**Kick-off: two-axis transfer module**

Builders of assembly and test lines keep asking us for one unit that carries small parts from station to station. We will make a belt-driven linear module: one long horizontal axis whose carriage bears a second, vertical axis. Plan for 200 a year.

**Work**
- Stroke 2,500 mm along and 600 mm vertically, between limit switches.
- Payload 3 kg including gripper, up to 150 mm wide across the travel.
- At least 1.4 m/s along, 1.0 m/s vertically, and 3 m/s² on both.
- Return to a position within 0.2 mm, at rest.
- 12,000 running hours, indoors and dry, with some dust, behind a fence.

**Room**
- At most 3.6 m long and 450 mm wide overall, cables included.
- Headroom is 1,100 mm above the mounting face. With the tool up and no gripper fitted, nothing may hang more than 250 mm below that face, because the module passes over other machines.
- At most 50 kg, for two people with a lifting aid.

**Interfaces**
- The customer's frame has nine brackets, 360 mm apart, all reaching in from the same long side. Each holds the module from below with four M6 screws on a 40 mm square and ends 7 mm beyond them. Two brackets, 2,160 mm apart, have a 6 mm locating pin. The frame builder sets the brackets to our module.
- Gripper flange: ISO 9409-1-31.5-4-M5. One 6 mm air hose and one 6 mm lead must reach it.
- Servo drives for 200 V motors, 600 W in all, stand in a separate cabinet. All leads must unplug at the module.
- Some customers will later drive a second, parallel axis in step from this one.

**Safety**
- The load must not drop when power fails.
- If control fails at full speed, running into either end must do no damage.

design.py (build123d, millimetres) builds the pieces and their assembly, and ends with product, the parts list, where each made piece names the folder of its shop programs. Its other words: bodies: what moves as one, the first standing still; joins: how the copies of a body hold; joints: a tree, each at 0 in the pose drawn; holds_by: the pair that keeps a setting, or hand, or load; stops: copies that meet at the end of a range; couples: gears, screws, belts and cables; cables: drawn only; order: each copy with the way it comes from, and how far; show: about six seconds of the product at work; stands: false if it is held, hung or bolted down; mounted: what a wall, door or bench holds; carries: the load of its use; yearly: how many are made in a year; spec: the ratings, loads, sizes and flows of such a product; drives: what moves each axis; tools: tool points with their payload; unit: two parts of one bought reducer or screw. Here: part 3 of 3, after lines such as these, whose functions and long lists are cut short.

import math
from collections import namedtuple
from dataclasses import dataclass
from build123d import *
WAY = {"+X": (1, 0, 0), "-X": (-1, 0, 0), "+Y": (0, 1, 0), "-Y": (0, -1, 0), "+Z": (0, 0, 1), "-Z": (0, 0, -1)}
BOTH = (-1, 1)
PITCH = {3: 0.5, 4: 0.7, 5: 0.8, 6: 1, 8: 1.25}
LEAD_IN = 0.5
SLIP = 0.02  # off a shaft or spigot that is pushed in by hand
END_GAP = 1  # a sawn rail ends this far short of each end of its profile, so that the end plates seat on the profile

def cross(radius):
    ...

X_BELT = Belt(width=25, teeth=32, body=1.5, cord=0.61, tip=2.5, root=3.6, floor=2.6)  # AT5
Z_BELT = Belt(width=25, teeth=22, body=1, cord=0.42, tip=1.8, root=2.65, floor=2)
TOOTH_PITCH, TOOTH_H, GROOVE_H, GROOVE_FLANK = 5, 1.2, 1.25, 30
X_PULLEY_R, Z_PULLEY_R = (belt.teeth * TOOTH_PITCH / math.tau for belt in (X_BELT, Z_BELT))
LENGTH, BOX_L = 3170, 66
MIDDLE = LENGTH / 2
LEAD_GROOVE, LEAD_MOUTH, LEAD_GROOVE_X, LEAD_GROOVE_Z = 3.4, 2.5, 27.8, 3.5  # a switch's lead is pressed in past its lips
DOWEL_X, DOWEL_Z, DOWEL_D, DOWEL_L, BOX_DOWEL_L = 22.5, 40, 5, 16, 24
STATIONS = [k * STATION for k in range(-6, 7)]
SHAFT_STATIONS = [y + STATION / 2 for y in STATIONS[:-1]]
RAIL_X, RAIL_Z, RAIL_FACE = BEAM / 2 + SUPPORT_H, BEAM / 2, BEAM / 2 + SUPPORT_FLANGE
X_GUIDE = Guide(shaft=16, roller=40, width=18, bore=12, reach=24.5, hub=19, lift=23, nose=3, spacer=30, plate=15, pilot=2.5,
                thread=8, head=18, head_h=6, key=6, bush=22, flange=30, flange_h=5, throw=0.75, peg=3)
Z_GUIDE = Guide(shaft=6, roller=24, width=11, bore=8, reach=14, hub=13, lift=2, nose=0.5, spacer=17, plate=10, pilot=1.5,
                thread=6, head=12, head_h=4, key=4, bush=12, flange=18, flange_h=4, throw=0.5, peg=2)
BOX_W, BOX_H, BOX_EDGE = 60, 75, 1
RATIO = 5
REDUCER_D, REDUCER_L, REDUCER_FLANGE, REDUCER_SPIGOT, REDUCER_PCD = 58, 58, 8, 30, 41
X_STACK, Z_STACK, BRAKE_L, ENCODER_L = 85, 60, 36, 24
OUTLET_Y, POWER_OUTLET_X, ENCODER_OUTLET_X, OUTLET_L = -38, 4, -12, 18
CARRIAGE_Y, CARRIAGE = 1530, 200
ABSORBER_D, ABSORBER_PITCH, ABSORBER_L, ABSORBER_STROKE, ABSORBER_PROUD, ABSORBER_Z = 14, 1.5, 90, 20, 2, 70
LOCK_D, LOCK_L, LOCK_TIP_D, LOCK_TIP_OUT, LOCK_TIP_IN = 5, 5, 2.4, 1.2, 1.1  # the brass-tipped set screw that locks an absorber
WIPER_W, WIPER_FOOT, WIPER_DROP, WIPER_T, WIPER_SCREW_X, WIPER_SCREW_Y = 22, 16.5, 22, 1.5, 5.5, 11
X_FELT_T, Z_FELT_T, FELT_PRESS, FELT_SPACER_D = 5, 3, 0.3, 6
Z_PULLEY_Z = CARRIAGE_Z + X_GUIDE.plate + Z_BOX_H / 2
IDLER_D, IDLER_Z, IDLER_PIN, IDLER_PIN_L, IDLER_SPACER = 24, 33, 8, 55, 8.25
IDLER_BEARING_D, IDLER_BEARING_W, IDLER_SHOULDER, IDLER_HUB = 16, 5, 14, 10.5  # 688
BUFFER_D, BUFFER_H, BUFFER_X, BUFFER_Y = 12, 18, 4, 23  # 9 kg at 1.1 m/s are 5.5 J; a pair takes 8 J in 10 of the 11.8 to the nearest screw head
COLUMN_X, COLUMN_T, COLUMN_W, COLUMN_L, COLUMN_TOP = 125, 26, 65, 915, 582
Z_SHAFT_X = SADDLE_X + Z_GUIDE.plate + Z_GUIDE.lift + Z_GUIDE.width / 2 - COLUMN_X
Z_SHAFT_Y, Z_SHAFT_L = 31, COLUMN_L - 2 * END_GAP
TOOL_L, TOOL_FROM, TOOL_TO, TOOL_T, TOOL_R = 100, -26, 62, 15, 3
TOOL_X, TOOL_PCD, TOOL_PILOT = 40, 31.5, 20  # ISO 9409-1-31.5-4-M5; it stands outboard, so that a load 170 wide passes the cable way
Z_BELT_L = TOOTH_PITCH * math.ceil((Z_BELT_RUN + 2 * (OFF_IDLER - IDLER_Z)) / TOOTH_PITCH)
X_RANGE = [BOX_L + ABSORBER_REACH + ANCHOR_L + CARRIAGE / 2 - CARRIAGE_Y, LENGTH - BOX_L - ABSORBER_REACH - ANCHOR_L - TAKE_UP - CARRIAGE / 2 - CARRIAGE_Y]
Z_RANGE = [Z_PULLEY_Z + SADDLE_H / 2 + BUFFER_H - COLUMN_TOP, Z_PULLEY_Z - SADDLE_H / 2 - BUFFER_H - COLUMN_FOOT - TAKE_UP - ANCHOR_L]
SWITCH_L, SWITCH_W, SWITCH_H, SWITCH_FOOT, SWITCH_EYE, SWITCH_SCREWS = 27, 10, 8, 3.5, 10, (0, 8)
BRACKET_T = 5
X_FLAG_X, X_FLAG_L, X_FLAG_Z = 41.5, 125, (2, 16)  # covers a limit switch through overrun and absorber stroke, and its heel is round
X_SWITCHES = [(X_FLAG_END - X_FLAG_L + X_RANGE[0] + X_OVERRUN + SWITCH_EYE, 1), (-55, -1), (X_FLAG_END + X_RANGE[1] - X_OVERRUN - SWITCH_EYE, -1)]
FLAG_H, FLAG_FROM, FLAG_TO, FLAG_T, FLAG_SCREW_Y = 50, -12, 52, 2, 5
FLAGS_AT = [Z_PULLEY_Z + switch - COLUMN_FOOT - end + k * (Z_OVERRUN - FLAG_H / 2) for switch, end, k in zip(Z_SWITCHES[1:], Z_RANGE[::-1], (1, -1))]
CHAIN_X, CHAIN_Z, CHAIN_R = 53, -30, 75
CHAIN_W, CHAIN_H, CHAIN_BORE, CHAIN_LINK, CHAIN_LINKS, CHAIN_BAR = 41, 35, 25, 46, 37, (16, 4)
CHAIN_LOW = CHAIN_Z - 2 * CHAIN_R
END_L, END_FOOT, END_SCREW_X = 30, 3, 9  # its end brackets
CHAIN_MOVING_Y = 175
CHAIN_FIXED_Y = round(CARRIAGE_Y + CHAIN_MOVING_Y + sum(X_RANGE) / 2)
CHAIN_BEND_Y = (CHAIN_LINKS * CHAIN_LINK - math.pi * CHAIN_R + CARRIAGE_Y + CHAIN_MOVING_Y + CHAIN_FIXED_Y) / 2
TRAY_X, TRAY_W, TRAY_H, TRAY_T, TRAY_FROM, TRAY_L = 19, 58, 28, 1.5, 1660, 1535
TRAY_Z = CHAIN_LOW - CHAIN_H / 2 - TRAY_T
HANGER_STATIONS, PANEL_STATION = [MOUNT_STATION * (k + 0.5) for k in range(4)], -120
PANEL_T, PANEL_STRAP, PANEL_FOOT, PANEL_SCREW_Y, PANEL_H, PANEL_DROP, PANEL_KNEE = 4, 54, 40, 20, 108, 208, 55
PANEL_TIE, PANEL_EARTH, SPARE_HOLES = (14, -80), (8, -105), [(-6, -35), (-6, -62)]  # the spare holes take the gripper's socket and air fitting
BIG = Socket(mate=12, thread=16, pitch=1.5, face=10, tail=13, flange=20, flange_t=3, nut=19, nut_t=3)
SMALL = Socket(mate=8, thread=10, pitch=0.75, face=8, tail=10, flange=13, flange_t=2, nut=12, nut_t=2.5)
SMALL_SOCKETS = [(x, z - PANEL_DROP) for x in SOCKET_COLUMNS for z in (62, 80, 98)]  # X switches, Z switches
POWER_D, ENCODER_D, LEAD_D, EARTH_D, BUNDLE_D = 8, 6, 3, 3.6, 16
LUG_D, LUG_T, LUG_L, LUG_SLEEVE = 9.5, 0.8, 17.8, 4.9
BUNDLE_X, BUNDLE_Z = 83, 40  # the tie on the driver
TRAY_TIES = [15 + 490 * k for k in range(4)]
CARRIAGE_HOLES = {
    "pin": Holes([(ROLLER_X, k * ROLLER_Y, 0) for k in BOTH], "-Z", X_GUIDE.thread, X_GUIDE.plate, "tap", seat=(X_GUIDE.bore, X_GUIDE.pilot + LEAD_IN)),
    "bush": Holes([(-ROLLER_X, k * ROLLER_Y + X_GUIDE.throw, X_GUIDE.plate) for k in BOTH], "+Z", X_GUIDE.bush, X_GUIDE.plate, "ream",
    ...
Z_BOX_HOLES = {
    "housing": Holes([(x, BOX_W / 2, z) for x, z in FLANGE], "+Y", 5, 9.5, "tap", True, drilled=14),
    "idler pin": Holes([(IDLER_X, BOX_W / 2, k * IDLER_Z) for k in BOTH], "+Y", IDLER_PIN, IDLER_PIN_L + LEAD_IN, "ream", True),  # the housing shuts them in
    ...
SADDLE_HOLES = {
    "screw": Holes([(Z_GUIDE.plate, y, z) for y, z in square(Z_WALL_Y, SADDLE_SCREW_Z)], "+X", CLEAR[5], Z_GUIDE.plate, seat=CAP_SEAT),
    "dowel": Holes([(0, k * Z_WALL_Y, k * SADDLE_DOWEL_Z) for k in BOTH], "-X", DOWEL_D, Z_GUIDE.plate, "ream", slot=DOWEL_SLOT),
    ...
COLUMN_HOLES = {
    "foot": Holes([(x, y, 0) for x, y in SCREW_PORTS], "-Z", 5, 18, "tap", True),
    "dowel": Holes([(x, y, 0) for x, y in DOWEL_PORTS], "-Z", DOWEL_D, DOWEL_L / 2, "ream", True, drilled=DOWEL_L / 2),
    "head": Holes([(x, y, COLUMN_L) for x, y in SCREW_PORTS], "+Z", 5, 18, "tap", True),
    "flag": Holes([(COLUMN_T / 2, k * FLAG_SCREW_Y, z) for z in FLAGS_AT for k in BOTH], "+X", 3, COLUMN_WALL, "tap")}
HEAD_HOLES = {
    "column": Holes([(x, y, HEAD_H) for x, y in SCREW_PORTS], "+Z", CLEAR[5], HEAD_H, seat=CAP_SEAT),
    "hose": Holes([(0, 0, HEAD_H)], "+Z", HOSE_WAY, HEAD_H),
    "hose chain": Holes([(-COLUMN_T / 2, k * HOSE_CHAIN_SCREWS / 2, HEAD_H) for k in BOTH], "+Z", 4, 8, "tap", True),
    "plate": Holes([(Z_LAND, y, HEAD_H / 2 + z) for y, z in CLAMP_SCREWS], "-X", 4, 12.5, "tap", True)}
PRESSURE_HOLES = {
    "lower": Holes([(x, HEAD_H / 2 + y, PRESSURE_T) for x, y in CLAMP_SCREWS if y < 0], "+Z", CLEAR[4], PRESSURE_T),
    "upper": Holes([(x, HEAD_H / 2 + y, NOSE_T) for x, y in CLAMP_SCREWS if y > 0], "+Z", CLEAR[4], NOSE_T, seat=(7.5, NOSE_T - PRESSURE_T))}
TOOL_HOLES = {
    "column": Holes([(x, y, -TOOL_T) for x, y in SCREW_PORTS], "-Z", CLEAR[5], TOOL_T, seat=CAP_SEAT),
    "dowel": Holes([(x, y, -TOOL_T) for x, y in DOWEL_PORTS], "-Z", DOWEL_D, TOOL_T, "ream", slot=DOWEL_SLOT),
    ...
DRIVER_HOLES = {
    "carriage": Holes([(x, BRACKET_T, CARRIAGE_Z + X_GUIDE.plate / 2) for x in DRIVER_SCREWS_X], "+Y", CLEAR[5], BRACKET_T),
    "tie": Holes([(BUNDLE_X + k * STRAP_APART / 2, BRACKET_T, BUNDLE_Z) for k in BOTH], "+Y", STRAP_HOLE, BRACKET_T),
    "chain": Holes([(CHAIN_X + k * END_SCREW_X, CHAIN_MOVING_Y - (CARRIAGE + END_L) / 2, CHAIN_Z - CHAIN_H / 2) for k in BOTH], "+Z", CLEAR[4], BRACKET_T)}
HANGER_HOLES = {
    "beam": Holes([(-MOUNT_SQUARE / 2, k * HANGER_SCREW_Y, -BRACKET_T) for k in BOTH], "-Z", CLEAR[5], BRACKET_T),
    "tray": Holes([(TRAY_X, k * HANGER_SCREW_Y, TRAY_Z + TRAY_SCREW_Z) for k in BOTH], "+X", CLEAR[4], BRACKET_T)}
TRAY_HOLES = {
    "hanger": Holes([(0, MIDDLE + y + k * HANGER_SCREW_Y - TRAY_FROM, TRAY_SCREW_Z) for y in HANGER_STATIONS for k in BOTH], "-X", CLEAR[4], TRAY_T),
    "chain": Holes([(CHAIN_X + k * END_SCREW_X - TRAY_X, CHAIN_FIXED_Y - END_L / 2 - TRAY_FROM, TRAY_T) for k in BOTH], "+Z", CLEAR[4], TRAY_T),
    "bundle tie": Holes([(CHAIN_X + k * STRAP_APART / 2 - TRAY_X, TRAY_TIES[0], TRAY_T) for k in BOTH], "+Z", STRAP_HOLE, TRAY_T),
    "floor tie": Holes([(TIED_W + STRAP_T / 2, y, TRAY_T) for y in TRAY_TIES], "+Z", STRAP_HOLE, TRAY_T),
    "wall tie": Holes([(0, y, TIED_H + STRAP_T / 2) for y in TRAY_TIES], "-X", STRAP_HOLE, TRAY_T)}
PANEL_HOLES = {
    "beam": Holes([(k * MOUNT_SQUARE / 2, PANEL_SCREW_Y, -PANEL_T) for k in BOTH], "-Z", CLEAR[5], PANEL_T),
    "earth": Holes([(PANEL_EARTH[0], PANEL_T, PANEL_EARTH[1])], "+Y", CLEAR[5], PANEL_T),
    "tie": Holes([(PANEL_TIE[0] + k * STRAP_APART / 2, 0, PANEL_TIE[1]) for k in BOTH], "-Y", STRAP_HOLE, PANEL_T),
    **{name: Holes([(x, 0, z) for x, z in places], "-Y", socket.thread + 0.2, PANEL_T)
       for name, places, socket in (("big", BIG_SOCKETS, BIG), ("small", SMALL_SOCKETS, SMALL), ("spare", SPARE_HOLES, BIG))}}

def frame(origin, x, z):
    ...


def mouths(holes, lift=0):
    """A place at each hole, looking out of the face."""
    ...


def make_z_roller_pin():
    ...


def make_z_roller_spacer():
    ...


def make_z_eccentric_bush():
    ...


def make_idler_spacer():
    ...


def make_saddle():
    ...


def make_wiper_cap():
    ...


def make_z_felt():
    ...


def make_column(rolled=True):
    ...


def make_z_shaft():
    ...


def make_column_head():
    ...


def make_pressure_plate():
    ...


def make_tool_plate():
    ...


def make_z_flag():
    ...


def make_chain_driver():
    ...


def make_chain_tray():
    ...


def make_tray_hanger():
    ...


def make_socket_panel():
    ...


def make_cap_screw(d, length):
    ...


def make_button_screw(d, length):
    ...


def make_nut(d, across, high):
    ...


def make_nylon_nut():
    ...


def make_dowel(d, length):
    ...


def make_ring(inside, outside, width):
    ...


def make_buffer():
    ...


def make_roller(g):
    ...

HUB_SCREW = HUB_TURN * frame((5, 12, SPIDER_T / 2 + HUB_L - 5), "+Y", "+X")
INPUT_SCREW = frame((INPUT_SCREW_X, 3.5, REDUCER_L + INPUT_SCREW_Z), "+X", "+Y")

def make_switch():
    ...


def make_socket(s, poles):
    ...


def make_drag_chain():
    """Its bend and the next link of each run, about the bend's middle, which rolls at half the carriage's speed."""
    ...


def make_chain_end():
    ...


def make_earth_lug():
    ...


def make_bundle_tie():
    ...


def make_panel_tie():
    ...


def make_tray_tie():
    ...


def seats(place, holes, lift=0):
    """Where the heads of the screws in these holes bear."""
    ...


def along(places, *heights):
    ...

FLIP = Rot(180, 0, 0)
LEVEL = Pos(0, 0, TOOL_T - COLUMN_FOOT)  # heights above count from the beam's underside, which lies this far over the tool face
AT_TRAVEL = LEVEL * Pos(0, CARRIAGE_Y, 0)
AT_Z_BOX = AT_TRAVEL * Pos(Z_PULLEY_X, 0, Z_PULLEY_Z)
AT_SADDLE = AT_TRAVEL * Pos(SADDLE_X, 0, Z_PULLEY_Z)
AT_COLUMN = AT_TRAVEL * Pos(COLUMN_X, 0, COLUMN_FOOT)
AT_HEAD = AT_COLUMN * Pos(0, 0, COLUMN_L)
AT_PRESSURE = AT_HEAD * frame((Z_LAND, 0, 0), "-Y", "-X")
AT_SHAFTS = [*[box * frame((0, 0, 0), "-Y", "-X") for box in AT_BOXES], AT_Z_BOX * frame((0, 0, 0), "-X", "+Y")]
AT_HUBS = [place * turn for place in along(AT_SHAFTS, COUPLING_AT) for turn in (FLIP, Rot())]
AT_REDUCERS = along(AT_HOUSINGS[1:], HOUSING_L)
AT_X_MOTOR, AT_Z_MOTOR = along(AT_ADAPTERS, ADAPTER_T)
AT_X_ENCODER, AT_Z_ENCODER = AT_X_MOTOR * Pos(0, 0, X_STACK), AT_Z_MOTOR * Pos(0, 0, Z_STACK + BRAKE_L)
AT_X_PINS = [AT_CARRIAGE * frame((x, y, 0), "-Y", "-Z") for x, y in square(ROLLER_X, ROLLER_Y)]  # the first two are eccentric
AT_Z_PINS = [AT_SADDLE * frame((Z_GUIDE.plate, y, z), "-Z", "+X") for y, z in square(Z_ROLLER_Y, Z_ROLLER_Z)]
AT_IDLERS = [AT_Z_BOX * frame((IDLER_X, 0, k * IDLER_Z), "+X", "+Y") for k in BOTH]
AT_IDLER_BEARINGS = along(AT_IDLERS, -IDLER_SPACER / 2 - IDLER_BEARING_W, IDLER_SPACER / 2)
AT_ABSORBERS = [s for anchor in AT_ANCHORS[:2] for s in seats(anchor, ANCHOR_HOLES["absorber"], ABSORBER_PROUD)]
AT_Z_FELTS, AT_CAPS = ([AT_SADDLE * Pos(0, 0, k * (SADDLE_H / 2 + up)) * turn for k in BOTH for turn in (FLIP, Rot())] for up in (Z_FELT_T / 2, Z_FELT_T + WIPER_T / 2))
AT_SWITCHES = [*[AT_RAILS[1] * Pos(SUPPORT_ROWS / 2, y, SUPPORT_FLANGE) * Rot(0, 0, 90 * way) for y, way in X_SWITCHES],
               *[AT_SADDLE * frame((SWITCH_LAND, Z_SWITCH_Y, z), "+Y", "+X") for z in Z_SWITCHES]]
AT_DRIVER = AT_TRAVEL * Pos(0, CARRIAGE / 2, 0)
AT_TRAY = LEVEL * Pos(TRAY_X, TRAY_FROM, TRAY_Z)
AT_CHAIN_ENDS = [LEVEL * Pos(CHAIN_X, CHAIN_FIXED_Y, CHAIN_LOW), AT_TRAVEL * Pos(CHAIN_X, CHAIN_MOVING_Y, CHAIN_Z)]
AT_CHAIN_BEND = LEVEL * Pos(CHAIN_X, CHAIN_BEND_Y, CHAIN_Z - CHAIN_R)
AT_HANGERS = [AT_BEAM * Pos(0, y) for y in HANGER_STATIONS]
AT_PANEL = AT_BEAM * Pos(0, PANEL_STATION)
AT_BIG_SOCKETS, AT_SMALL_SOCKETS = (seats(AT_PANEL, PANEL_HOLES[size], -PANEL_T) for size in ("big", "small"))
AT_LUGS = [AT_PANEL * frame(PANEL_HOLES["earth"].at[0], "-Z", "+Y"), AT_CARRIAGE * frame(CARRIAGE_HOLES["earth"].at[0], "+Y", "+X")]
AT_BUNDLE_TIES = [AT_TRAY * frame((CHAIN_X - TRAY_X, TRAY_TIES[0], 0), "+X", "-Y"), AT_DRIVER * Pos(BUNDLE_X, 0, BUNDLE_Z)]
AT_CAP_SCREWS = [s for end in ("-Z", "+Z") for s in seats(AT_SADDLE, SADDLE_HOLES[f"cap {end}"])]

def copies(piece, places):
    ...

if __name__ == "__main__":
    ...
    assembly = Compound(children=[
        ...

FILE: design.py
        *copies(make_ring(10.8, IDLER_BEARING_D, IDLER_BEARING_W), AT_IDLER_BEARINGS),  # Idler bearing outer
        *copies(make_ring(IDLER_PIN, 10.6, IDLER_BEARING_W), AT_IDLER_BEARINGS),  # Idler bearing inner
        *copies(make_idler_spacer(), along(AT_IDLERS, *[k * (IDLER_SPACER + IDLER_BEARING_W) for k in (-1, 0, 1)])),  # Idler spacer
        *copies(make_dowel(IDLER_PIN - SLIP / 2, IDLER_PIN_L), along(AT_IDLERS, BOX_W / 2 - IDLER_PIN_L - LEAD_IN)),  # Idler pin
        AT_SADDLE * make_saddle(),  # Saddle-1
        *copies(make_dowel(DOWEL_D, DOWEL_L), seats(AT_Z_BOX, Z_BOX_HOLES["saddle dowel"], -DOWEL_L / 2)),  # Dowel
        *copies(make_cap_screw(5, 16), seats(AT_SADDLE, SADDLE_HOLES["screw"])),  # Saddle screw
        *copies(make_z_eccentric_bush(), [pin * Pos(-Z_GUIDE.throw, 0) for pin in AT_Z_PINS[:2]]),  # Z eccentric bush
        *copies(make_z_roller_pin(), AT_Z_PINS),  # Z roller pin
        *copies(make_z_roller_spacer(), AT_Z_PINS),  # Z roller spacer
        *copies(make_ring(Z_GUIDE.bore, Z_GUIDE.hub, Z_GUIDE.width), along(AT_Z_PINS, Z_GUIDE.lift)),  # Z roller inner
        *copies(make_roller(Z_GUIDE), along(AT_Z_PINS, Z_GUIDE.lift)),  # Z roller
        *copies(make_z_felt(), AT_Z_FELTS),  # Z felt
        *copies(make_wiper_cap(), AT_CAPS),  # Wiper cap
        *copies(make_ring(3.2, FELT_SPACER_D, Z_FELT_T), AT_CAP_SCREWS),  # Felt spacer
        *copies(make_button_screw(3, 10), along(AT_CAP_SCREWS, Z_FELT_T + WIPER_T)),  # Wiper cap screw
        *copies(make_buffer(), [s for end in ("-Z", "+Z") for s in seats(AT_SADDLE, SADDLE_HOLES[f"buffer {end}"])]),  # Buffer
        AT_COLUMN * make_column(),  # Column-1
        *copies(make_z_shaft(), [AT_COLUMN * Pos(Z_SHAFT_X, k * Z_SHAFT_Y, END_GAP) for k in BOTH]),  # Z shaft
        AT_HEAD * make_column_head(),  # Column head-1
        *copies(make_cap_screw(5, 50), seats(AT_HEAD, HEAD_HOLES["column"])),  # Head screw
        AT_PRESSURE * make_pressure_plate(),  # Pressure plate-1
        *copies(make_cap_screw(4, 16), [s for holes in PRESSURE_HOLES.values() for s in seats(AT_PRESSURE, holes)]),  # Pressure screw
        AT_COLUMN * make_tool_plate(),  # Tool plate-1
        *copies(make_dowel(DOWEL_D, DOWEL_L), seats(AT_COLUMN, COLUMN_HOLES["dowel"], -DOWEL_L / 2)),  # Dowel
        *copies(make_cap_screw(5, 20), seats(AT_COLUMN, TOOL_HOLES["column"])),  # Tool plate screw
        *copies(make_z_flag(), [AT_COLUMN * frame((COLUMN_T / 2, 0, z), "+Y", "+X") for z in FLAGS_AT]),  # Z flag
        *copies(make_button_screw(3, 6), seats(AT_COLUMN, COLUMN_HOLES["flag"], FLAG_T)),  # Flag screw
        *copies(make_switch(), AT_SWITCHES),  # Proximity switch
        *copies(make_cap_screw(3, 8), [switch * Pos(u, 0, SWITCH_FOOT) for switch in AT_SWITCHES for u in SWITCH_SCREWS]),  # Switch screw
        AT_DRIVER * make_chain_driver(),  # Chain driver-1
        *copies(make_cap_screw(5, 16), seats(AT_DRIVER, DRIVER_HOLES["carriage"])),  # Driver screw
        *copies(make_tray_hanger(), AT_HANGERS),  # Tray hanger
        AT_TRAY * make_chain_tray(),  # Chain tray-1
        *copies(make_button_screw(4, 14), seats(AT_TRAY, TRAY_HOLES["hanger"], BRACKET_T)),  # Tray screw
        *copies(make_nylon_nut(), [s * FLIP for s in seats(AT_TRAY, TRAY_HOLES["hanger"], -TRAY_T)]),  # Tray nut
        AT_CHAIN_BEND * make_drag_chain(),  # Drag chain-1
        *copies(make_chain_end(), AT_CHAIN_ENDS),  # Chain end
        *copies(make_button_screw(4, 16), seats(AT_TRAY, TRAY_HOLES["chain"], END_FOOT) + seats(AT_DRIVER, DRIVER_HOLES["chain"], END_FOOT)),  # Chain screw
        *copies(make_nylon_nut(), [s * FLIP for s in seats(AT_TRAY, TRAY_HOLES["chain"], -TRAY_T) + seats(AT_DRIVER, DRIVER_HOLES["chain"], -BRACKET_T)]),  # Chain nut
        AT_PANEL * make_socket_panel(),  # Socket panel-1
        *copies(make_button_screw(5, 16), [s for hanger in AT_HANGERS for s in seats(hanger, HANGER_HOLES["beam"])] + seats(AT_PANEL, PANEL_HOLES["beam"])),  # Hanger screw
        *copies(make_socket(BIG, 6), AT_BIG_SOCKETS[::2]),  # Power socket
        *copies(make_socket(BIG, 8), AT_BIG_SOCKETS[1::2]),  # Encoder socket
        *copies(make_socket(SMALL, 3), AT_SMALL_SOCKETS),  # Sensor socket
        *copies(make_nut(BIG.thread, BIG.nut, BIG.nut_t), along(AT_BIG_SOCKETS, PANEL_T)),  # Big socket nut
        *copies(make_nut(SMALL.thread, SMALL.nut, SMALL.nut_t), along(AT_SMALL_SOCKETS, PANEL_T)),  # Small socket nut
        *copies(make_earth_lug(), AT_LUGS),  # Earth lug
        AT_LUGS[0] * Pos(0, 0, LUG_T) * make_cap_screw(5, 16),  # Earth stud-1
        *copies(make_nut(5, 8, 4.7), along([AT_LUGS[0] * FLIP], PANEL_T, PANEL_T + 4.7)),  # Earth nut
        AT_LUGS[1] * Pos(0, 0, LUG_T) * make_cap_screw(5, 8),  # Earth screw-1
        *copies(make_bundle_tie(), AT_BUNDLE_TIES),  # Bundle tie
        *copies(make_tray_tie(), [AT_TRAY * frame((0, y, 0), "+X", "-Y") for y in TRAY_TIES]),  # Tray tie
        AT_PANEL * Pos(PANEL_TIE[0], 0, PANEL_TIE[1]) * make_panel_tie(),  # Panel tie-1
    ])


# ---------------------------------------------------------------- product

def ids(name, first, last=None):
    """The copies first to last of a piece."""
    return [f"{name}-{k}" for k in range(first, (last or first) + 1)]


def nth(name, n, each):
    """The copies of a piece in the nth of several like sets."""
    return ids(name, each * (n - 1) + 1, each * n)


def point(place, x=0, y=0, z=0):
    return [round(v, 3) for v in (place * Pos(x, y, z)).position]


def way(place, x=0, y=0, z=1):
    return [round(v, 4) for v in (place * Pos(x, y, z)).position - place.position]


def made(material, finish, *names):
    return {name: {"folder": name.lower().replace(" ", "_"), "material": material, "finish": finish} for name in names}


def unit(name, material, finish, grams, **more):
    return {"bought": name, "material": material, "finish": finish, "grams": grams, **more}


def thread(place, d, start, end, male=False, pitch=None):
    return {"male": male, "d": d, "pitch": pitch or PITCH[d], "from": point(place, z=start), "to": point(place, z=end)}


def put(names, source=None, travel=30):
    return {"put": names, "from": WAY[source] if isinstance(source, str) else source, "travel": travel} if source else {"put": names}


def hinge(name, on, place):
    return {"name": name, "type": "hinge", "on": on, "moves": name, "at": point(place), "axis": way(place)}


X_SERVO = "AC servo motor 60 frame, 200 V 400 W, 1.27 N m, 3000 rpm, with 17-bit encoder"
Z_SERVO = "AC servo motor 60 frame, 200 V 200 W, 0.64 N m, 3000 rpm, with 17-bit encoder and holding brake"
REDUCER = "planetary reducer 60 frame, 5:1, 25 N m"
COUPLING = "jaw coupling 38 x 50, clamp hubs, bores 14, 17 N m"
ABSORBER = "hydraulic shock absorber M14 x 1.5, stroke 20, 30 J, self-compensating, with cap and spring return"
LOCK = "set screw with brass tip M5 x 5, socket 2.5"
CHAIN = f"drag chain {CHAIN_BORE} x {CHAIN_BORE} inside, radius {CHAIN_R}"
# Roller pins, set screws, buffers and all screws without a lock nut go in with medium thread locker; those of the earth bond go in dry
SCREWS = {"ISO4762 M3x8": ["Switch screw"], "ISO4762 M3x10": ["Input screw"], "ISO4762 M4x16": ["Hub screw", "Pressure screw"], "ISO4762 M4x12": ["Clamp screw"],
          "ISO4762 M4x20": ["Adapter screw"], "ISO4762 M5x12": ["Rail screw"], "ISO4762 M5x16": ["Motor screw", "Saddle screw", "Driver screw"],
          "ISO4762 M5x20": ["Shaft screw", "Housing screw", "Tool plate screw"], "ISO4762 M5x45": ["Anchor screw", "Keeper screw"], "ISO4762 M5x50": ["Head screw"],
          "ISO4762 M5x90": ["Tie screw"], "ISO4762 M6x20": ["Reducer screw"], "ISO4762 M6x25": ["Z box screw"], "ISO10642 M5x20": ["Yoke screw"],
          "ISO7380 M3x6": ["Cover screw"], "ISO7380 M3x10": ["Wiper cap screw"], "ISO7380 M4x8": ["Wiper screw"], "ISO7380 M4x14": ["Tray screw"],
          "ISO7380 M4x16": ["Chain screw"], "ISO7380 M5x16": ["Box screw", "Hanger screw"], "ISO7380 M6x20": ["Tongue screw"],
          "ISO4026 M4x5": ["Set screw"]}
RADIAL = frame((0, 0, 0), "+Z", "-X")
BLACK_ANODISED = "#1c1c1e anodised aluminium"
PIECES = {
    **made("aluminium 6063-T6", "anodised aluminium", "Beam", "Shaft support", "Column"),
    **made("aluminium 6061-T6", "anodised aluminium", "Pulley box", "Coupling housing", "Carriage plate", "Belt anchor", "Z box", "Saddle",
           "Z belt anchor", "Column head", "Pressure plate", "Tool plate", "Idler"),
    **made("aluminium 5052-H32", "anodised aluminium", "Bearing cover", "Chain tray", "Tray hanger"),
    **made("mild steel S235", "zinc steel", "Socket panel", "Yoke"),
    **made("hardened shaft steel", "chrome", "X shaft", "Z shaft"),
    **made("steel C45", "steel", "Pulley shaft"),

    **made("aluminium 6061-T6", BLACK_ANODISED, "X roller spacer", "Motor adapter"),
    **made("alloy steel 42CrMo4", "blackened steel", "X roller pin", "Z roller pin", "Z roller spacer"),
    **made("stainless steel 303", "stainless steel", "X eccentric bush", "Z eccentric bush", "Idler spacer", "Hub keeper"),
    **made("mild steel S235", "blackened steel", "Belt clamp", "Z belt clamp", "Chain driver"),
    **made("steel DC01", "blackened steel", "Wiper bracket", "Wiper cap"),
    **made("steel DC01", "zinc steel", "Z flag"),
    **made("felt", "dark grey felt", "X felt", "Z felt"),
    **{name: {"bought": size, "finish": "black steel"} for size, names in SCREWS.items() for name in names},
    **{name: unit(f"socket cap screw M5 x {length}, threaded to the head, 12.9", "steel", "black steel", grams, threads=[thread(Pos(), 5, 0, -length, True)])
       for name, length, grams in (("Tension screw", 60, 9), ("Z tension screw", 35, 6))},
    "Tongue washer": {"bought": "ISO7089 M6"},
    "Absorber set screw": unit(LOCK, "steel, 45H", "black steel", 0.35, threads=[thread(Pos(), LOCK_D, LOCK_TIP_OUT, LOCK_L, True)]),
    "Brass tip": unit(LOCK, "brass", "brass", 0.09),
    "Shock absorber": unit(ABSORBER, "steel", "blackened steel", 75, threads=[thread(Pos(), ABSORBER_D, 0, 6 - ABSORBER_L, True, ABSORBER_PITCH)]),
    "Absorber plunger": unit(ABSORBER, "steel", "steel", 12),
    "Flag screw": {"bought": "ISO7380 M3x6", "finish": "stainless steel"},
    "Lock nut": {"bought": "ISO4035 M5"}, "Tray nut": {"bought": "ISO10511 M4"}, "Chain nut": {"bought": "ISO10511 M4"},
    "Earth stud": {"bought": "ISO4762 M5x16", "finish": "zinc steel"}, "Earth screw": {"bought": "ISO4762 M5x8", "finish": "zinc steel"}, "Earth nut": {"bought": "ISO4032 M5"},
    "Earth lug": unit("insulated ring lug M5 for 2.5 mm2", "copper, tinned", "tin", 0.9),
    "Felt spacer": unit("aluminium round spacer M3 x 3, plain, outside 6", "aluminium", "plain aluminium", 0.16),
    **{name: unit("cable tie 3.6 x 140, nylon, 180 N", "pa66", "black plastic", 0.5, flexible=True) for name in ("Bundle tie", "Tray tie", "Panel tie")},
    "Dowel": {"bought": f"ISO2338 {DOWEL_D}x{DOWEL_L}"}, "Box dowel": {"bought": f"ISO2338 {DOWEL_D}x{BOX_DOWEL_L}"},
    "Idler pin": unit(f"parallel pin {IDLER_PIN} h8 x {IDLER_PIN_L}", "steel", "bright steel", 21.5),  # ISO 2338; the inner rings slide on it
    "Pulley bearing outer": {"bought": "BEARING 6002", "finish": "black steel"}, "Pulley bearing inner": {"bought": "BEARING 6002"},
    "Idler bearing outer": {"bought": "BEARING 688"}, "Idler bearing inner": {"bought": "BEARING 688"},
    "Key": unit("parallel key DIN6885 A 5 x 5 x 20, steel C45", "steel C45", "bright steel", 3.7),
    "Circlip": unit("shaft circlip DIN 471 15 x 1, groove 14.3 x 1.1", "spring steel", "blackened spring steel", 0.7),
    "Buffer": unit(f"polyurethane buffer with stud {BUFFER_D} x {BUFFER_H}, M4 x 10, 90 Shore A, 4 J", "polyurethane rubber", "black rubber", 4, threads=[thread(Pos(), 4, 0, -10, True)]),
    **{name: unit("grooved track roller bearing 12 x 40 x 18 for a 16 shaft, sealed", "bearing steel", "blackened steel", grams) for name, grams in (("X roller", 100), ("X roller inner", 24))},
    **{name: unit("grooved track roller bearing 8 x 24 x 11 for a 6 shaft, sealed", "bearing steel", "steel", grams) for name, grams in (("Z roller", 20), ("Z roller inner", 6))},
    "X pulley": unit("timing pulley AT5, 32 teeth, 25 mm belt, bore 15, keyway", "aluminium 6061", "aluminium", 140, threads=[thread(RADIAL, 4, 9.8, X_PULLEY_R - 1)]),
    "Z pulley": unit("timing pulley T5, 22 teeth, 25 mm belt, bore 15, keyway", "aluminium 6061", "aluminium", 60, threads=[thread(RADIAL, 4, 9.8, Z_PULLEY_R - 1)]),
    "X belt": unit("timing belt AT5, 25 wide, polyurethane with steel cords, open, 6360 long", "TPU", "#f2f5f2 plastic", 537, flexible=True),
    **{name: unit(f"timing belt T5, 25 wide, polyurethane with high-flex steel cords, open, {Z_BELT_L} long", "TPU", "#f2f5f2 plastic", grams, flexible=True)
       for name, grams in (("Z belt", 52), ("Z belt bight", 8))},
    "Coupling hub": unit(COUPLING, "aluminium", "bright aluminium", 55, threads=[thread(HUB_SCREW, 4, -5.75, -17)]),
    "Coupling spider": unit(COUPLING, "TPU", "#4a2018 plastic", 5),
    "Reducer case": unit(REDUCER, "steel", "black steel", 620, threads=[thread(Pos(x, y), 4, REDUCER_L, REDUCER_L - 9) for x, y in cross(REDUCER_PCD / 2)]),
    "Reducer output": unit(REDUCER, "steel", "steel", 200),
    "Reducer input": unit(REDUCER, "steel", "steel", 80, threads=[thread(INPUT_SCREW, 3, -4.25, -11)]),
    "X motor stator": unit(X_SERVO, "aluminium and steel", "black paint", 850), "X motor rotor": unit(X_SERVO, "steel", "steel", 300),
    "X encoder": unit(X_SERVO, "PBT", "black plastic", 60),
    "Z motor stator": unit(Z_SERVO, "aluminium and steel", "black paint", 560), "Z motor rotor": unit(Z_SERVO, "steel", "steel", 230),
    "Z brake": unit(Z_SERVO, "steel", "black paint", 450), "Z encoder": unit(Z_SERVO, "PBT", "black plastic", 60),
    "Proximity switch": unit("inductive proximity sensor, flat 27 x 10 x 8, 24 V 10 mA, 3 mm range", "PBT", "black plastic", 6),
    **{name: unit(f"circular connector {kind}, panel, rear mount, {rating}, potted on its lead", "brass", "nickel", grams, threads=[thread(Pos(), s.thread, 0, s.face, True, s.pitch)])
       for name, s, kind, rating, grams in (("Power socket", BIG, "M12 M, 6 pins", "630 V, 8 A", 22), ("Encoder socket", BIG, "M12 A, 8 pins", "30 V, 2 A", 22),
                                            ("Sensor socket", SMALL, "M8 A, 3 pins", "60 V, 3 A", 7))},
    **{name: unit(f"connector nut M{s.thread} x {s.pitch}", "brass", "nickel", grams, threads=[thread(Pos(), s.thread, 0, s.nut_t, pitch=s.pitch)])
       for name, s, grams in (("Big socket nut", BIG, 2.8), ("Small socket nut", SMALL, 1))},
    "Drag chain": unit(f"{CHAIN}, {CHAIN_LINKS} links of {CHAIN_LINK}, self-supporting to 1.7 m", "PA6-GF30", "black plastic", 1030),
    "Chain end": unit(f"end bracket for a {CHAIN}", "PA6-GF30", "black plastic", 16)}
PIECES["Column"]["set"] = True
PIECES["Far coupling housing"] = {**PIECES["Coupling housing"], "finish": BLACK_ANODISED}
for axis, guide, plate, holes in (("X", X_GUIDE, "Carriage plate", CARRIAGE_HOLES), ("Z", Z_GUIDE, "Saddle", SADDLE_HOLES)):
    PIECES[f"{axis} roller pin"]["threads"] = [thread(Pos(), guide.thread, -guide.pilot, LEAD_IN - guide.plate, True)]
    PIECES[f"{axis} eccentric bush"]["threads"] = [thread(Pos(guide.throw, 0), guide.thread, -guide.pilot, -guide.plate)]
    PIECES[plate]["threads"] = [thread(mouth, guide.thread, -guide.pilot, -guide.plate) for mouth in mouths(holes["pin"])]

PULLEYS = ["X pulley-1", "X pulley-2", "Z pulley-1"]
HOUSINGS = ["Coupling housing-1", "Far coupling housing-1", "Coupling housing-2"]
SHAFT_BODIES = ["near pulley", "X pulley", "Z pulley"]
BODIES = {
    "frame": ["Beam-1"],
    "carriage": ["Carriage plate-1", "Z box-1", "Saddle-1", "Chain driver-1", "Coupling housing-2", "Reducer case-2", "Motor adapter-2",
                 "Z motor stator-1", "Z brake-1", "Z encoder-1", "Z belt bight-1", "Chain end-2", "Earth lug-2", "Earth screw-1", "Bundle tie-2",
                 *[copy for name in ("X eccentric bush", "Z eccentric bush", "Belt anchor", "Belt clamp", "Anchor screw", "Tension screw", "Idler pin",
                                     "Driver screw", "Shock absorber", "Absorber set screw", "Brass tip") for copy in ids(name, 1, 2)],
                 *[copy for name in ("X roller pin", "X roller spacer", "X roller inner", "Z roller pin", "Z roller spacer", "Z roller inner", "Wiper bracket", "X felt",
                                     "Z felt", "Wiper cap", "Z box screw", "Idler bearing inner", "Saddle screw", "Dowel", "Buffer",
                                     "Tongue washer", "Tongue screw") for copy in ids(name, 1, 4)],
                 *[copy for name in ("Wiper screw", "Clamp screw", "Felt spacer", "Wiper cap screw") for copy in ids(name, 1, 8)],
                 *[copy for name in ("Reducer screw", "Adapter screw", "Motor screw") for copy in ids(name, 5, 8)],
                 *ids("Pulley bearing outer", 5, 6), *ids("Housing screw", 9, 12), *ids("Idler spacer", 1, 6),
                 *ids("Proximity switch", 4, 6), *ids("Switch screw", 7, 12), *ids("Chain screw", 3, 4), *ids("Chain nut", 3, 4)],
    "column": ["Column-1", "Column head-1", "Pressure plate-1", "Tool plate-1", "Z belt anchor-1", "Z belt clamp-1", "Z belt-1", *ids("Z shaft", 1, 2), *ids("Head screw", 1, 2),
               *ids("Pressure screw", 1, 4), *ids("Tool plate screw", 1, 2), *ids("Dowel", 5, 6), *ids("Clamp screw", 9, 12), *ids("Z tension screw", 1, 2),
               *ids("Lock nut", 1, 2), *ids("Z flag", 1, 2), *ids("Flag screw", 1, 4)],
    "chain bend": ["Drag chain-1"],
    **{f"plunger {n}": [f"Absorber plunger-{n}"] for n in (1, 2)},
    **{name: [f"Pulley shaft-{n}", PULLEYS[n - 1], f"Key-{n}", f"Set screw-{n}", f"Coupling spider-{n}",
              *[copy for piece in ("Pulley bearing inner", "Circlip", "Coupling hub", "Hub screw") for copy in nth(piece, n, 2)],
              *([f"Reducer output-{n - 1}"] if n > 1 else ["Hub keeper-1", "Keeper screw-1"])] for n, name in enumerate(SHAFT_BODIES, 1)},
    **{f"{axis} rotor": [f"{axis} motor rotor-1", f"Reducer input-{n}", f"Input screw-{n}"] for n, axis in enumerate("XZ", 1)},
    **{f"{axis} roller {n}": [f"{axis} roller-{n}"] for axis in "XZ" for n in range(1, 5)},
    **{f"idler {n}": [f"Idler-{n}", *nth("Idler bearing outer", n, 2)] for n in (1, 2)}}


def shaft_steps(n):
    """Bearings, pulley, shaft, housing and coupling go into box n."""
    place = AT_SHAFTS[n - 1]
    out, mouth = way(place), way(place, -1, 0, 0)
    bearing = lambda k: [f"Pulley bearing outer-{k}", f"Pulley bearing inner-{k}"]
    return [put(bearing(2 * n - 1), out, 60), put([PULLEYS[n - 1]], mouth, 65),
            {"group": f"shaft {n}", "steps": [put([f"Pulley shaft-{n}"]), put([f"Key-{n}"], mouth, 10)]}, put([f"@shaft {n}"], out, 65),
            put(bearing(2 * n), out, 50), put([f"Circlip-{2 * n}"], out, 40), put([f"Circlip-{2 * n - 1}"], way(place, z=-1), 15), put([f"Set screw-{n}"], mouth),
            put([HOUSINGS[n - 1]], out, 45),
            *[{"put": ids("Housing screw", 4 * n - 2 + k, 4 * n - 1 + k), "path": [way(place, z=21), way(place, 15 * k, 0, 0)]} for k in BOTH],
            put([*nth("Coupling hub", n, 2), f"Coupling spider-{n}"], out, 70),
            *[put([copy], out, 60) for copy in ("Hub keeper-1", "Keeper screw-1") if n == 1],
            *[put([f"Hub screw-{k}"], way(AT_HUBS[k - 1] * HUB_SCREW), 40) for k in ([1, 2] if n == 1 else [2 * n - 1])]]


def roller_steps(axis, place):
    out = way(place)
    return [put(ids(f"{axis} eccentric bush", 1, 2), way(place, z=-1), 20),
            *[step for n in range(1, 5) for step in (
                {"group": f"{axis} roller {n}", "steps": [put([f"{axis} roller pin-{n}"]), put([f"{axis} roller-{n}", f"{axis} roller inner-{n}"], way(place, z=-1), 60),
                                                          put([f"{axis} roller spacer-{n}"], way(place, z=-1), 45)]},
                put([f"@{axis} roller {n}"], out))]]


def idler_steps(n):
    bearing = lambda k: [f"Idler bearing outer-{k}", f"Idler bearing inner-{k}"]
    near, middle, far = nth("Idler spacer", n, 3)
    return [{"group": f"idler {n}", "steps": [put([f"Idler-{n}"]), put(bearing(2 * n - 1), "-Y", 15), put([middle], "+Y", 25), put(bearing(2 * n), "+Y", 15),
                                              put([near], "-Y", 10), put([far], "+Y", 10)]},
            put([f"@idler {n}"], "+X"), put([f"Idler pin-{n}"], "+Y", 65)]


def chain_end_steps(n):
    return [put([f"Chain end-{n}"], "+Z", 40), put(nth("Chain screw", n, 2), "+Z", 40), put(nth("Chain nut", n, 2), "-Z", 20)]


def motor_steps(n, parts):
    place = AT_REDUCERS[n - 1]
    out = way(place)
    return [put([f"Reducer {part}-{n}" for part in ("case", "output", "input")], out, 40), put(nth("Reducer screw", n, 4), out, 90),
            put([f"Hub screw-{2 * n + 2}"], way(AT_HUBS[2 * n + 1] * HUB_SCREW), 40), put([f"Motor adapter-{n}"], out), put(nth("Adapter screw", n, 4), out, 35),
            put(parts, out, 40), put(nth("Motor screw", n, 4), out, 135), put([f"Input screw-{n}"], way(place * INPUT_SCREW), 45)]


ORDER = [
    put(["Beam-1"]),
    *[step for n, out, back in ((1, "-X", "+X"), (2, "+X", "-X")) for step in (
        {"group": f"rail {n}", "steps": [put([f"Shaft support-{n}"]), put([f"X shaft-{n}"], out), put(nth("Shaft screw", n, len(SHAFT_STATIONS)), back)]},
        put([f"@rail {n}"], out))],
    put(nth("Rail screw", 1, 2 * len(STATIONS)), "-X", 50), put(nth("Rail screw", 2, 2 * len(STATIONS)), "+X", 50),
    put(ids("Proximity switch", 1, 3), "+X", 40), put(ids("Switch screw", 1, 6), "+X", 40),
    {"group": "tray", "steps": [put(["Chain tray-1"]), put(ids("Tray hanger", 1, 4), "-X"), put(ids("Tray screw", 1, 8), "-X"),
                                {"put": ids("Tray nut", 1, 8), "path": [[12, 0, 0], [0, 0, 20]]}, *chain_end_steps(1)]},
    put(["@tray"], "-Z", 40),
    {"group": "panel", "steps": [put(["Socket panel-1"]), put(["Earth lug-1"], "+Y", 50), put(["Earth stud-1"], "+Y", 60), put(["Earth nut-1"], "-Y"), put(["Earth nut-2"], "-Y")]},
    put(["@panel"], "-Z", 40), put(ids("Hanger screw", 1, 10), "-Z"),
    {"group": "carriage", "steps": [
        put(["Carriage plate-1"]), put(ids("Wiper bracket", 1, 4), "-Z"), put(ids("Wiper screw", 1, 8), "-Z"), put(ids("X felt", 1, 4), "-Z"),
        *roller_steps("X", AT_X_PINS[0]), put(ids("Dowel", 1, 2), "+Z"),
        {"group": "Z box", "steps": [put(["Z box-1"]), *shaft_steps(3)[:8], *idler_steps(1), *idler_steps(2), *shaft_steps(3)[8:],
                                     {"put": ["Z belt bight-1"], "in_place": "threaded"}]},  # the whole Z belt goes in here; its ends hang out until the column is in
        put(["@Z box"], "+Z"), put(ids("Z box screw", 1, 4), "-Z", 60), put(ids("Dowel", 3, 4), "+X"),
        {"group": "saddle", "steps": [put(["Saddle-1"]), *roller_steps("Z", AT_Z_PINS[0]), put(ids("Buffer", 1, 2), "-Z"), put(ids("Buffer", 3, 4), "+Z"),
                                      *[put(nth(name, n, each), end) for n, end in ((1, "-Z"), (2, "+Z"))
                                        for name, each in (("Felt spacer", 4), ("Z felt", 2), ("Wiper cap", 2), ("Wiper cap screw", 4))],
                                      put(ids("Proximity switch", 4, 6), "+X"), put(ids("Switch screw", 7, 12), "+X")]},
        put(["@saddle"], "+X"), put(ids("Saddle screw", 1, 4), "+X", 40)]},
    put(["@carriage"], "-Y", CARRIAGE_Y + CARRIAGE),
    *[step for n, end in ((1, "-Y"), (2, "+Y")) for step in (put(nth("Box dowel", n, 2), end), put([f"Yoke-{n}"], end), put(nth("Yoke screw", n, 2), end))],
    {"put": ["X belt-1"], "in_place": "threaded"},  # through the open beam; each end is fed round its pulley with the box in hand
    *[step for n, end, back, side in ((1, "-Y", "+Y", "+X"), (2, "+Y", "-Y", "-X")) for step in (
        {"group": f"box {n}", "steps": [put([f"Pulley box-{n}"]), *shaft_steps(n), put([f"Bearing cover-{n}"], side), put(nth("Cover screw", n, 4), side)]},
        put([f"@box {n}"], end), put(nth("Tie screw", n, 2), end, 100), put(nth("Box screw", n, 2), back))],
    put(ids("Belt clamp", 1, 2), "-X", 60), put(ids("Belt anchor", 1, 2), "+Z"), put(ids("Clamp screw", 1, 8), "+Z", 40),
    put(ids("Anchor screw", 1, 2), "-Y", 55), put(ids("Tension screw", 1, 2), "+Y", 70), put(ids("Tongue washer", 1, 4), "+Z"), put(ids("Tongue screw", 1, 4), "+Z"),
    *[step for n, end in ((1, "-Y"), (2, "+Y")) for step in (
        put([f"Shock absorber-{n}", f"Absorber plunger-{n}"], end, ABSORBER_L + 10), put([f"Absorber set screw-{n}", f"Brass tip-{n}"], "+Z"))],
    {"group": "column", "steps": [put(["Column-1"]), put(["Z shaft-1"], "-Y"), put(["Z shaft-2"], "+Y"), put(["Column head-1"], "+Z"), put(ids("Head screw", 1, 2), "+Z", 60),
                                  put(ids("Dowel", 5, 6), "-Z"), put(ids("Z flag", 1, 2), "+X"), put(ids("Flag screw", 1, 4), "+X")]},
    put(["@column"], "+Z", 600), put(["Tool plate-1"], "-Z"), put(ids("Tool plate screw", 1, 2), "-Z"),
    {"put": ["Z belt-1"], "in_place": "threaded"},
    put(["Pressure plate-1"], "-X"), put(ids("Pressure screw", 1, 4), "-X"), put(["Z belt clamp-1"], "-Y", 60), put(["Z belt anchor-1"], "-X"), put(ids("Clamp screw", 9, 12), "-X"),
    put(ids("Lock nut", 1, 2), "-X"), put(ids("Z tension screw", 1, 2), "-Z", 50),
    {"group": "driver", "steps": [put(["Chain driver-1"]), *chain_end_steps(2)]}, put(["@driver"], "+Y", X_FLAG_L + 10), put(ids("Driver screw", 1, 2), "+Y"),
    *motor_steps(1, ["X motor stator-1", "X motor rotor-1", "X encoder-1"]), *motor_steps(2, ["Z motor stator-1", "Z motor rotor-1", "Z brake-1", "Z encoder-1"]),
    put(["Drag chain-1"], "+Y", 800),
    put([*ids("Power socket", 1, 2), *ids("Encoder socket", 1, 2), *ids("Sensor socket", 1, 6)], "+Y"), put([*ids("Big socket nut", 1, 4), *ids("Small socket nut", 1, 6)], "-Y"),
    put(["Earth lug-2"], "+X"), put(["Earth screw-1"], "+X"), {"put": [*ids("Bundle tie", 1, 2), *ids("Tray tie", 1, 4), "Panel tie-1"], "in_place": "tied"}]


def via(body, x, y, z, heading):
    return [body, point(LEVEL, x, y, z), WAY[heading] if isinstance(heading, str) else heading]


def chain_way(dx=0, dz=0):
    """Along the drag chain, from its moving to its fixed end."""
    x = CHAIN_X + dx
    return [via("carriage", x, CARRIAGE_Y + CHAIN_MOVING_Y, CHAIN_Z + dz, "+Y"), via("chain bend", x, CHAIN_BEND_Y, CHAIN_Z + dz, "+Y"),
            via("chain bend", x, CHAIN_BEND_Y + CHAIN_R + dz, CHAIN_Z - CHAIN_R, "-Z"), via("chain bend", x, CHAIN_BEND_Y, CHAIN_LOW - dz, "-Y"),
            via("frame", x, CHAIN_FIXED_Y, CHAIN_LOW - dz, "-Y")]


def lug_end(body, lug, heading):
    return [body, point(lug, LUG_L, 0, (LUG_SLEEVE + LUG_T) / 2), WAY[heading]]


BIG_ENDS, SMALL_ENDS = ([["frame", point(place, z=-s.tail), WAY["-Y"]] for place in places] for s, places in ((BIG, AT_BIG_SOCKETS), (SMALL, AT_SMALL_SOCKETS)))
POWER_LANE, ENCODER_LANE, EARTH_LANE, SWITCH_LANES = (-3.6, -1.6), (3.3, -3.6), (6, 1.3), [(4.3, 4.7), (1.3, 6.3), (-2, 6.1)]  # in the bundle


def lead(d, through, finish="black rubber"):
    return {"d": d, "finish": finish, "through": through}


def bundle_way(dx, dz):
    """From the tie on the driver through the chain to the tie in the tray."""
    tied = lambda body, tie, heading: [body, point(tie, dx, BRACKET_T + BUNDLE_D / 2 + (dz if body == "carriage" else -dz)), WAY[heading]]
    face = CARRIAGE_Y + CARRIAGE / 2 + BRACKET_T + BUNDLE_D / 2 + dz
    return [tied("carriage", AT_BUNDLE_TIES[1], "-Z"), via("carriage", (BUNDLE_X + CHAIN_X) / 2 + dx, face + 3, -3, [-2, 1, -3]),
            *chain_way(dx, dz), tied("frame", AT_BUNDLE_TIES[0], "-Y")]


def z_motor_lead(d, start, lane, end):
    return lead(d, [["carriage", start, WAY["-Y"]], via("carriage", BUNDLE_X + lane[0], CARRIAGE_Y + 158, Z_PULLEY_Z + OUTLET_Y, "-Y"), *bundle_way(*lane), end])


def z_switch_lead(n):
    dx, dz = SWITCH_LANES[n]
    corner = via("carriage", BUNDLE_X + dx + 19, CARRIAGE_Y + 113 + dz, 66 + 8 * n, [-1, 0, -1])
    return lead(LEAD_D, [["carriage", point(AT_SWITCHES[3 + n], SWITCH_L / 2, 0, SWITCH_H / 2), WAY["+Y"]], corner, *bundle_way(dx, dz), SMALL_ENDS[3 + n]])


def earth_lead():
    corner = via("carriage", CARRIAGE / 2 + 3, CARRIAGE_Y + 111, 60, [-1, 2, -2])
    rise = via("frame", PANEL_EARTH[0], MIDDLE + PANEL_STATION + 45, PANEL_EARTH[1] - 55, "-Y")
    return lead(EARTH_D, [lug_end("carriage", AT_LUGS[1], "+Y"), corner, *bundle_way(*EARTH_LANE), rise, lug_end("frame", AT_LUGS[0], "+Z")], "#9bb01e plastic")


def x_motor_lead(d, start, height, end):
    """Round the far end, clear of the chain's bend, and back along the tray beside the chain."""
    x, z, mouth = TRAY_X + TRAY_T + POWER_D / 2, TRAY_Z + TRAY_T + height, TRAY_FROM + TRAY_L
    return lead(d, [["frame", start, WAY["-X"]], via("frame", 165, start[1] + 55, -85, [-1, 1, -2]), via("frame", 80, mouth + 55, z, "-X"),
                    via("frame", x, mouth, z, "-Y"), via("frame", x, TRAY_FROM, z, "-Y"), end])


def x_switch_lead(n):
    """A limit switch's lead runs in the beam's groove; all three turn in over the chain and go down the panel's back."""
    start, k = point(AT_SWITCHES[n], SWITCH_L / 2, 0, SWITCH_H / 2), X_SWITCHES[n][1]
    lane, back = LEAD_D * (n - 1), MIDDLE + PANEL_STATION + PANEL_T + LEAD_D / 2
    turn = back + 25 + lane
    run = [via("frame", x, y, LEAD_GROOVE_Z, [0, k, 0])
           for x, y in ((RAIL_FACE + 3, start[1] + 22 * k), (LEAD_GROOVE_X, start[1] + 55 * k), (LEAD_GROOVE_X, turn - 55 * k), (RAIL_FACE, turn - 20 * k))] * (n != 1)
    return lead(LEAD_D, [["frame", start, [0, k, 0]], *run, via("frame", RAIL_FACE - 2, turn, -6, [-2, 0, -1]),
                         *[via("frame", PANEL_TIE[0] + lane, back, PANEL_TIE[1] + up, "-Z") for up in (25, 0)],
                         via("frame", TRAY_X + lane, back + 35, SMALL_SOCKETS[2 - n][1] + 10, "-Z"), SMALL_ENDS[2 - n]])


product = {
    "name": "Belt-driven linear module, 2500 x 600 mm, with rising column",
    "yearly": 200,
    "pieces": PIECES,
    "bodies": BODIES,
    "joins": [*[[f"Box dowel-{n}", "Beam-1", "press"] for n in range(1, 5)],
              *[[dowel, piece, "press"] for n, piece in enumerate(("Carriage plate-1", "Z box-1", "Column-1"), 1) for dowel in nth("Dowel", n, 2)],
              *[[clip, f"Pulley shaft-{n}", "snap"] for n in (1, 2, 3) for clip in nth("Circlip", n, 2)],
              *[[f"Z shaft-{n}", "Column-1", "crimp"] for n in (1, 2)],
              *[[ring, f"Idler-{n}", "press"] for n in (1, 2) for ring in nth("Idler bearing outer", n, 2)],
              *[[f"X felt-{n}", f"Wiper bracket-{n}", "glue"] for n in range(1, 5)],  # before they are oiled
              *[[tie, "Chain tray-1", "tie"] for tie in ids("Tray tie", 1, 4)],  # its bundle tie is captive in two holes
              ["Bundle tie-2", "Chain driver-1", "tie"], ["Panel tie-1", "Socket panel-1", "tie"],
              *[[f"Coupling hub-{2 * n - 1}", f"Pulley shaft-{n}", "clamp"] for n in (1, 2, 3)], ["Coupling hub-2", "Hub keeper-1", "clamp"],
              *[[f"Coupling hub-{2 * n + 2}", f"Reducer output-{n}", "clamp"] for n in (1, 2)],
              *[[f"Reducer input-{n}", f"{axis} motor rotor-1", "clamp"] for n, axis in enumerate("XZ", 1)]],
    "joints": [{"name": "X", "type": "slide", "on": "frame", "moves": "carriage", "at": point(AT_TRAVEL, z=RAIL_Z), "axis": WAY["+Y"], "range": X_RANGE},
               {"name": "Z", "type": "slide", "on": "carriage", "moves": "column", "at": point(AT_TRAVEL, COLUMN_X + Z_SHAFT_X, 0, Z_PULLEY_Z), "axis": WAY["+Z"], "range": Z_RANGE},
               {"name": "chain bend", "type": "slide", "on": "frame", "moves": "chain bend", "at": point(AT_CHAIN_BEND), "axis": WAY["+Y"], "range": [end / 2 for end in X_RANGE]},
               *[{"name": f"plunger {n}", "type": "slide", "on": "carriage", "moves": f"plunger {n}", "at": point(place), "axis": way(place), "range": [-ABSORBER_STROKE, 0],
                  "holds_by": "load"} for n, place in enumerate(AT_ABSORBERS, 1)],
               *[hinge(*joint) for joint in zip(SHAFT_BODIES, ("frame", "frame", "carriage"), AT_SHAFTS)],
               hinge("X rotor", "frame", AT_X_MOTOR), hinge("Z rotor", "carriage", AT_Z_MOTOR),
               *[hinge(f"{axis} roller {n}", "carriage", pin) for axis, pins, g in (("X", AT_X_PINS, X_GUIDE), ("Z", AT_Z_PINS, Z_GUIDE))
                 for n, pin in enumerate(along(pins, g.lift + g.width / 2), 1)],
               *[hinge(f"idler {n}", "carriage", idler) for n, idler in enumerate(AT_IDLERS, 1)]],
    "stops": [*[{"joint": "X", "at": end, "between": [f"Absorber plunger-{n}", f"Pulley box-{n}"]} for n, end in enumerate(X_RANGE, 1)],
              *[{"joint": f"plunger {n}", "at": end, "between": [f"Absorber plunger-{n}", f"Shock absorber-{n}"]} for n in (1, 2) for end in (-ABSORBER_STROKE, 0)],
              {"joint": "Z", "at": Z_RANGE[0], "between": ["Column head-1", "Buffer-3"]}, {"joint": "Z", "at": Z_RANGE[1], "between": ["Z belt anchor-1", "Buffer-1"]}],
    "couples": [{"follows": "X pulley", "drive": "X", "ratio": -360 / (X_BELT.teeth * TOOTH_PITCH), "between": ["X pulley-2", "Belt clamp-2"], "belt": "X belt-1"},
                {"follows": "near pulley", "drive": "X pulley", "between": ["X pulley-1", "X pulley-2"], "belt": "X belt-1"},
                {"follows": "chain bend", "drive": "X", "ratio": 0.5, "between": ["Drag chain-1", "Chain end-2"], "cable": True},
                {"follows": "Z pulley", "drive": "Z", "ratio": 360 / (Z_BELT.teeth * TOOTH_PITCH), "between": ["Z pulley-1", "Z belt-1"], "belt": "Z belt bight-1"},
                *[{"follows": f"{axis} rotor", "drive": f"{axis} pulley", "ratio": RATIO, "between": [f"Reducer input-{n}", f"Reducer output-{n}"], "unit": True}
                  for n, axis in enumerate("XZ", 1)],
                *[{"follows": f"{axis} roller {n}", "drive": axis, "between": [f"{axis} roller-{n}", f"{axis} shaft-{(n + 1) // 2}"], "friction": True}
                  for axis in "XZ" for n in range(1, 5)],
                *[{"follows": f"idler {n}", "drive": "Z", "between": [f"Idler-{n}", "Z belt-1"], "friction": True} for n in (1, 2)]],
    # 1.27 and 0.64 N m x 5 x 0.95 on pitch radii of 25.5 and 17.5; 600 pulley turns a minute of 160 and 110 mm
    "drives": [{"joint": "X", "by": ["X motor stator-1", "X motor rotor-1"], "rated": 235, "peak": 705, "speed": 1600},
               {"joint": "Z", "by": ["Z motor stator-1", "Z motor rotor-1"], "rated": 170, "peak": 510, "speed": 1100, "brake": True}],
    "tools": [{"on": "Tool plate-1", "at": point(AT_COLUMN, TOOL_X, 0, -TOOL_T), "payload_kg": 3}],
    "carries": [{"on": ["Tool plate-1"], "newtons": 40}],  # the payload at 3 m/s2
    # The cabinet (220 V single phase, 6 A breaker; two servo drives with overload trip and dynamic brake, controller, safety relay, fused 24 V 2 A supply) is left out: all leads end at the socket panel.
    #   X motor    X drive, 200 V three-phase, 2.8 A, 8.4 A peak    4 x 0.75 mm2 with earth, in the tray      Power socket-2
    #   Z motor    Z drive, 200 V three-phase, 1.6 A, 4.8 A peak    4 x 0.75 mm2 with earth, in the chain     Power socket-1
    #   Z brake    Z drive's brake relay, 24 V, 0.3 A               two more cores of the Z motor's lead      Power socket-1
    #   encoders   their drives, 5 V, 0.2 A each                    screened pairs, tray (X) and chain (Z)    Encoder socket-2, -1
    #   switches   the drives' limit and home inputs, 24 V, 10 mA   3 x 0.14 mm2, groove (X) and chain (Z)    Sensor socket-1 to -3, -4 to -6
    #   earth      the cabinet's earth bar, under the outer nut     2.5 mm2 on to the carriage, in the chain  Earth stud-1
    # The panel's screws earth the beam through its bare threads; the column carries nothing live. Belt and carriage run open, so the module works behind a fence:
    # its door switch and the stop button make both drives stop at peak torque (stop category 1, 50 ms); 0.2 s later the safety relay takes the torque off, and the brake closes.
    "cables": [z_motor_lead(POWER_D, point(AT_Z_MOTOR, POWER_OUTLET_X, OUTLET_Y, Z_STACK - OUTLET_L), POWER_LANE, BIG_ENDS[0]),
               z_motor_lead(ENCODER_D, point(AT_Z_ENCODER, ENCODER_OUTLET_X, OUTLET_Y), ENCODER_LANE, BIG_ENDS[1]),
               *[z_switch_lead(n) for n in range(3)], earth_lead(),
               x_motor_lead(POWER_D, point(AT_X_MOTOR, POWER_OUTLET_X, OUTLET_Y, X_STACK - OUTLET_L), POWER_D / 2, BIG_ENDS[2]),
               x_motor_lead(ENCODER_D, point(AT_X_ENCODER, ENCODER_OUTLET_X, OUTLET_Y), POWER_D + ENCODER_D / 2, BIG_ENDS[3]),
               *[x_switch_lead(n) for n in range(3)],
               # The drag chain's two straight runs
               *[lead(CHAIN_H - 1, [via(body, CHAIN_X, y, z, "+Y"), via("chain bend", CHAIN_X, CHAIN_BEND_Y - CHAIN_LINK, z, "+Y")], "black plastic")
                 for body, y, z in (("carriage", CARRIAGE_Y + CHAIN_MOVING_Y, CHAIN_Z), ("frame", CHAIN_FIXED_Y, CHAIN_LOW))]],
    "order": ORDER,
    "show": [{"move": {"X": -1200, "Z": 260}, "seconds": 1.4}, {"move": {"Z": 0}, "seconds": 0.6}, {"move": {"Z": 260}, "seconds": 0.6},
             {"move": {"X": 650}, "seconds": 1.9}, {"move": {"Z": 0}, "seconds": 0.6}, {"move": {"Z": 260}, "seconds": 0.6}, {"move": {"X": 0, "Z": 0}, "seconds": 1}],
    "stands": False,
    "mounted": ["Beam-1"],
    "spec": {"grams": 39350, "volts": 200, "watts": 600,
             "loads": [{"on": "Pulley box-1", "newtons": 1500, "way": WAY["-Y"], "at": point(LEVEL, 0, BOX_L, ABSORBER_Z)},  # an absorber's blow
                       {"on": "Tool plate-1", "newtons": 120, "way": WAY["+Y"]},  # the payload in a quick stop
                       # a hand's push, not a rating
                       {"on": "Tool plate-1", "newtons": 100, "way": WAY["+X"]}, {"on": "Socket panel-1", "newtons": 100, "way": WAY["-X"]},
                       {"on": "Chain tray-1", "newtons": 100, "way": WAY["+X"]}, {"on": "X motor stator-1", "newtons": 200, "way": WAY["-Z"]}]},
}
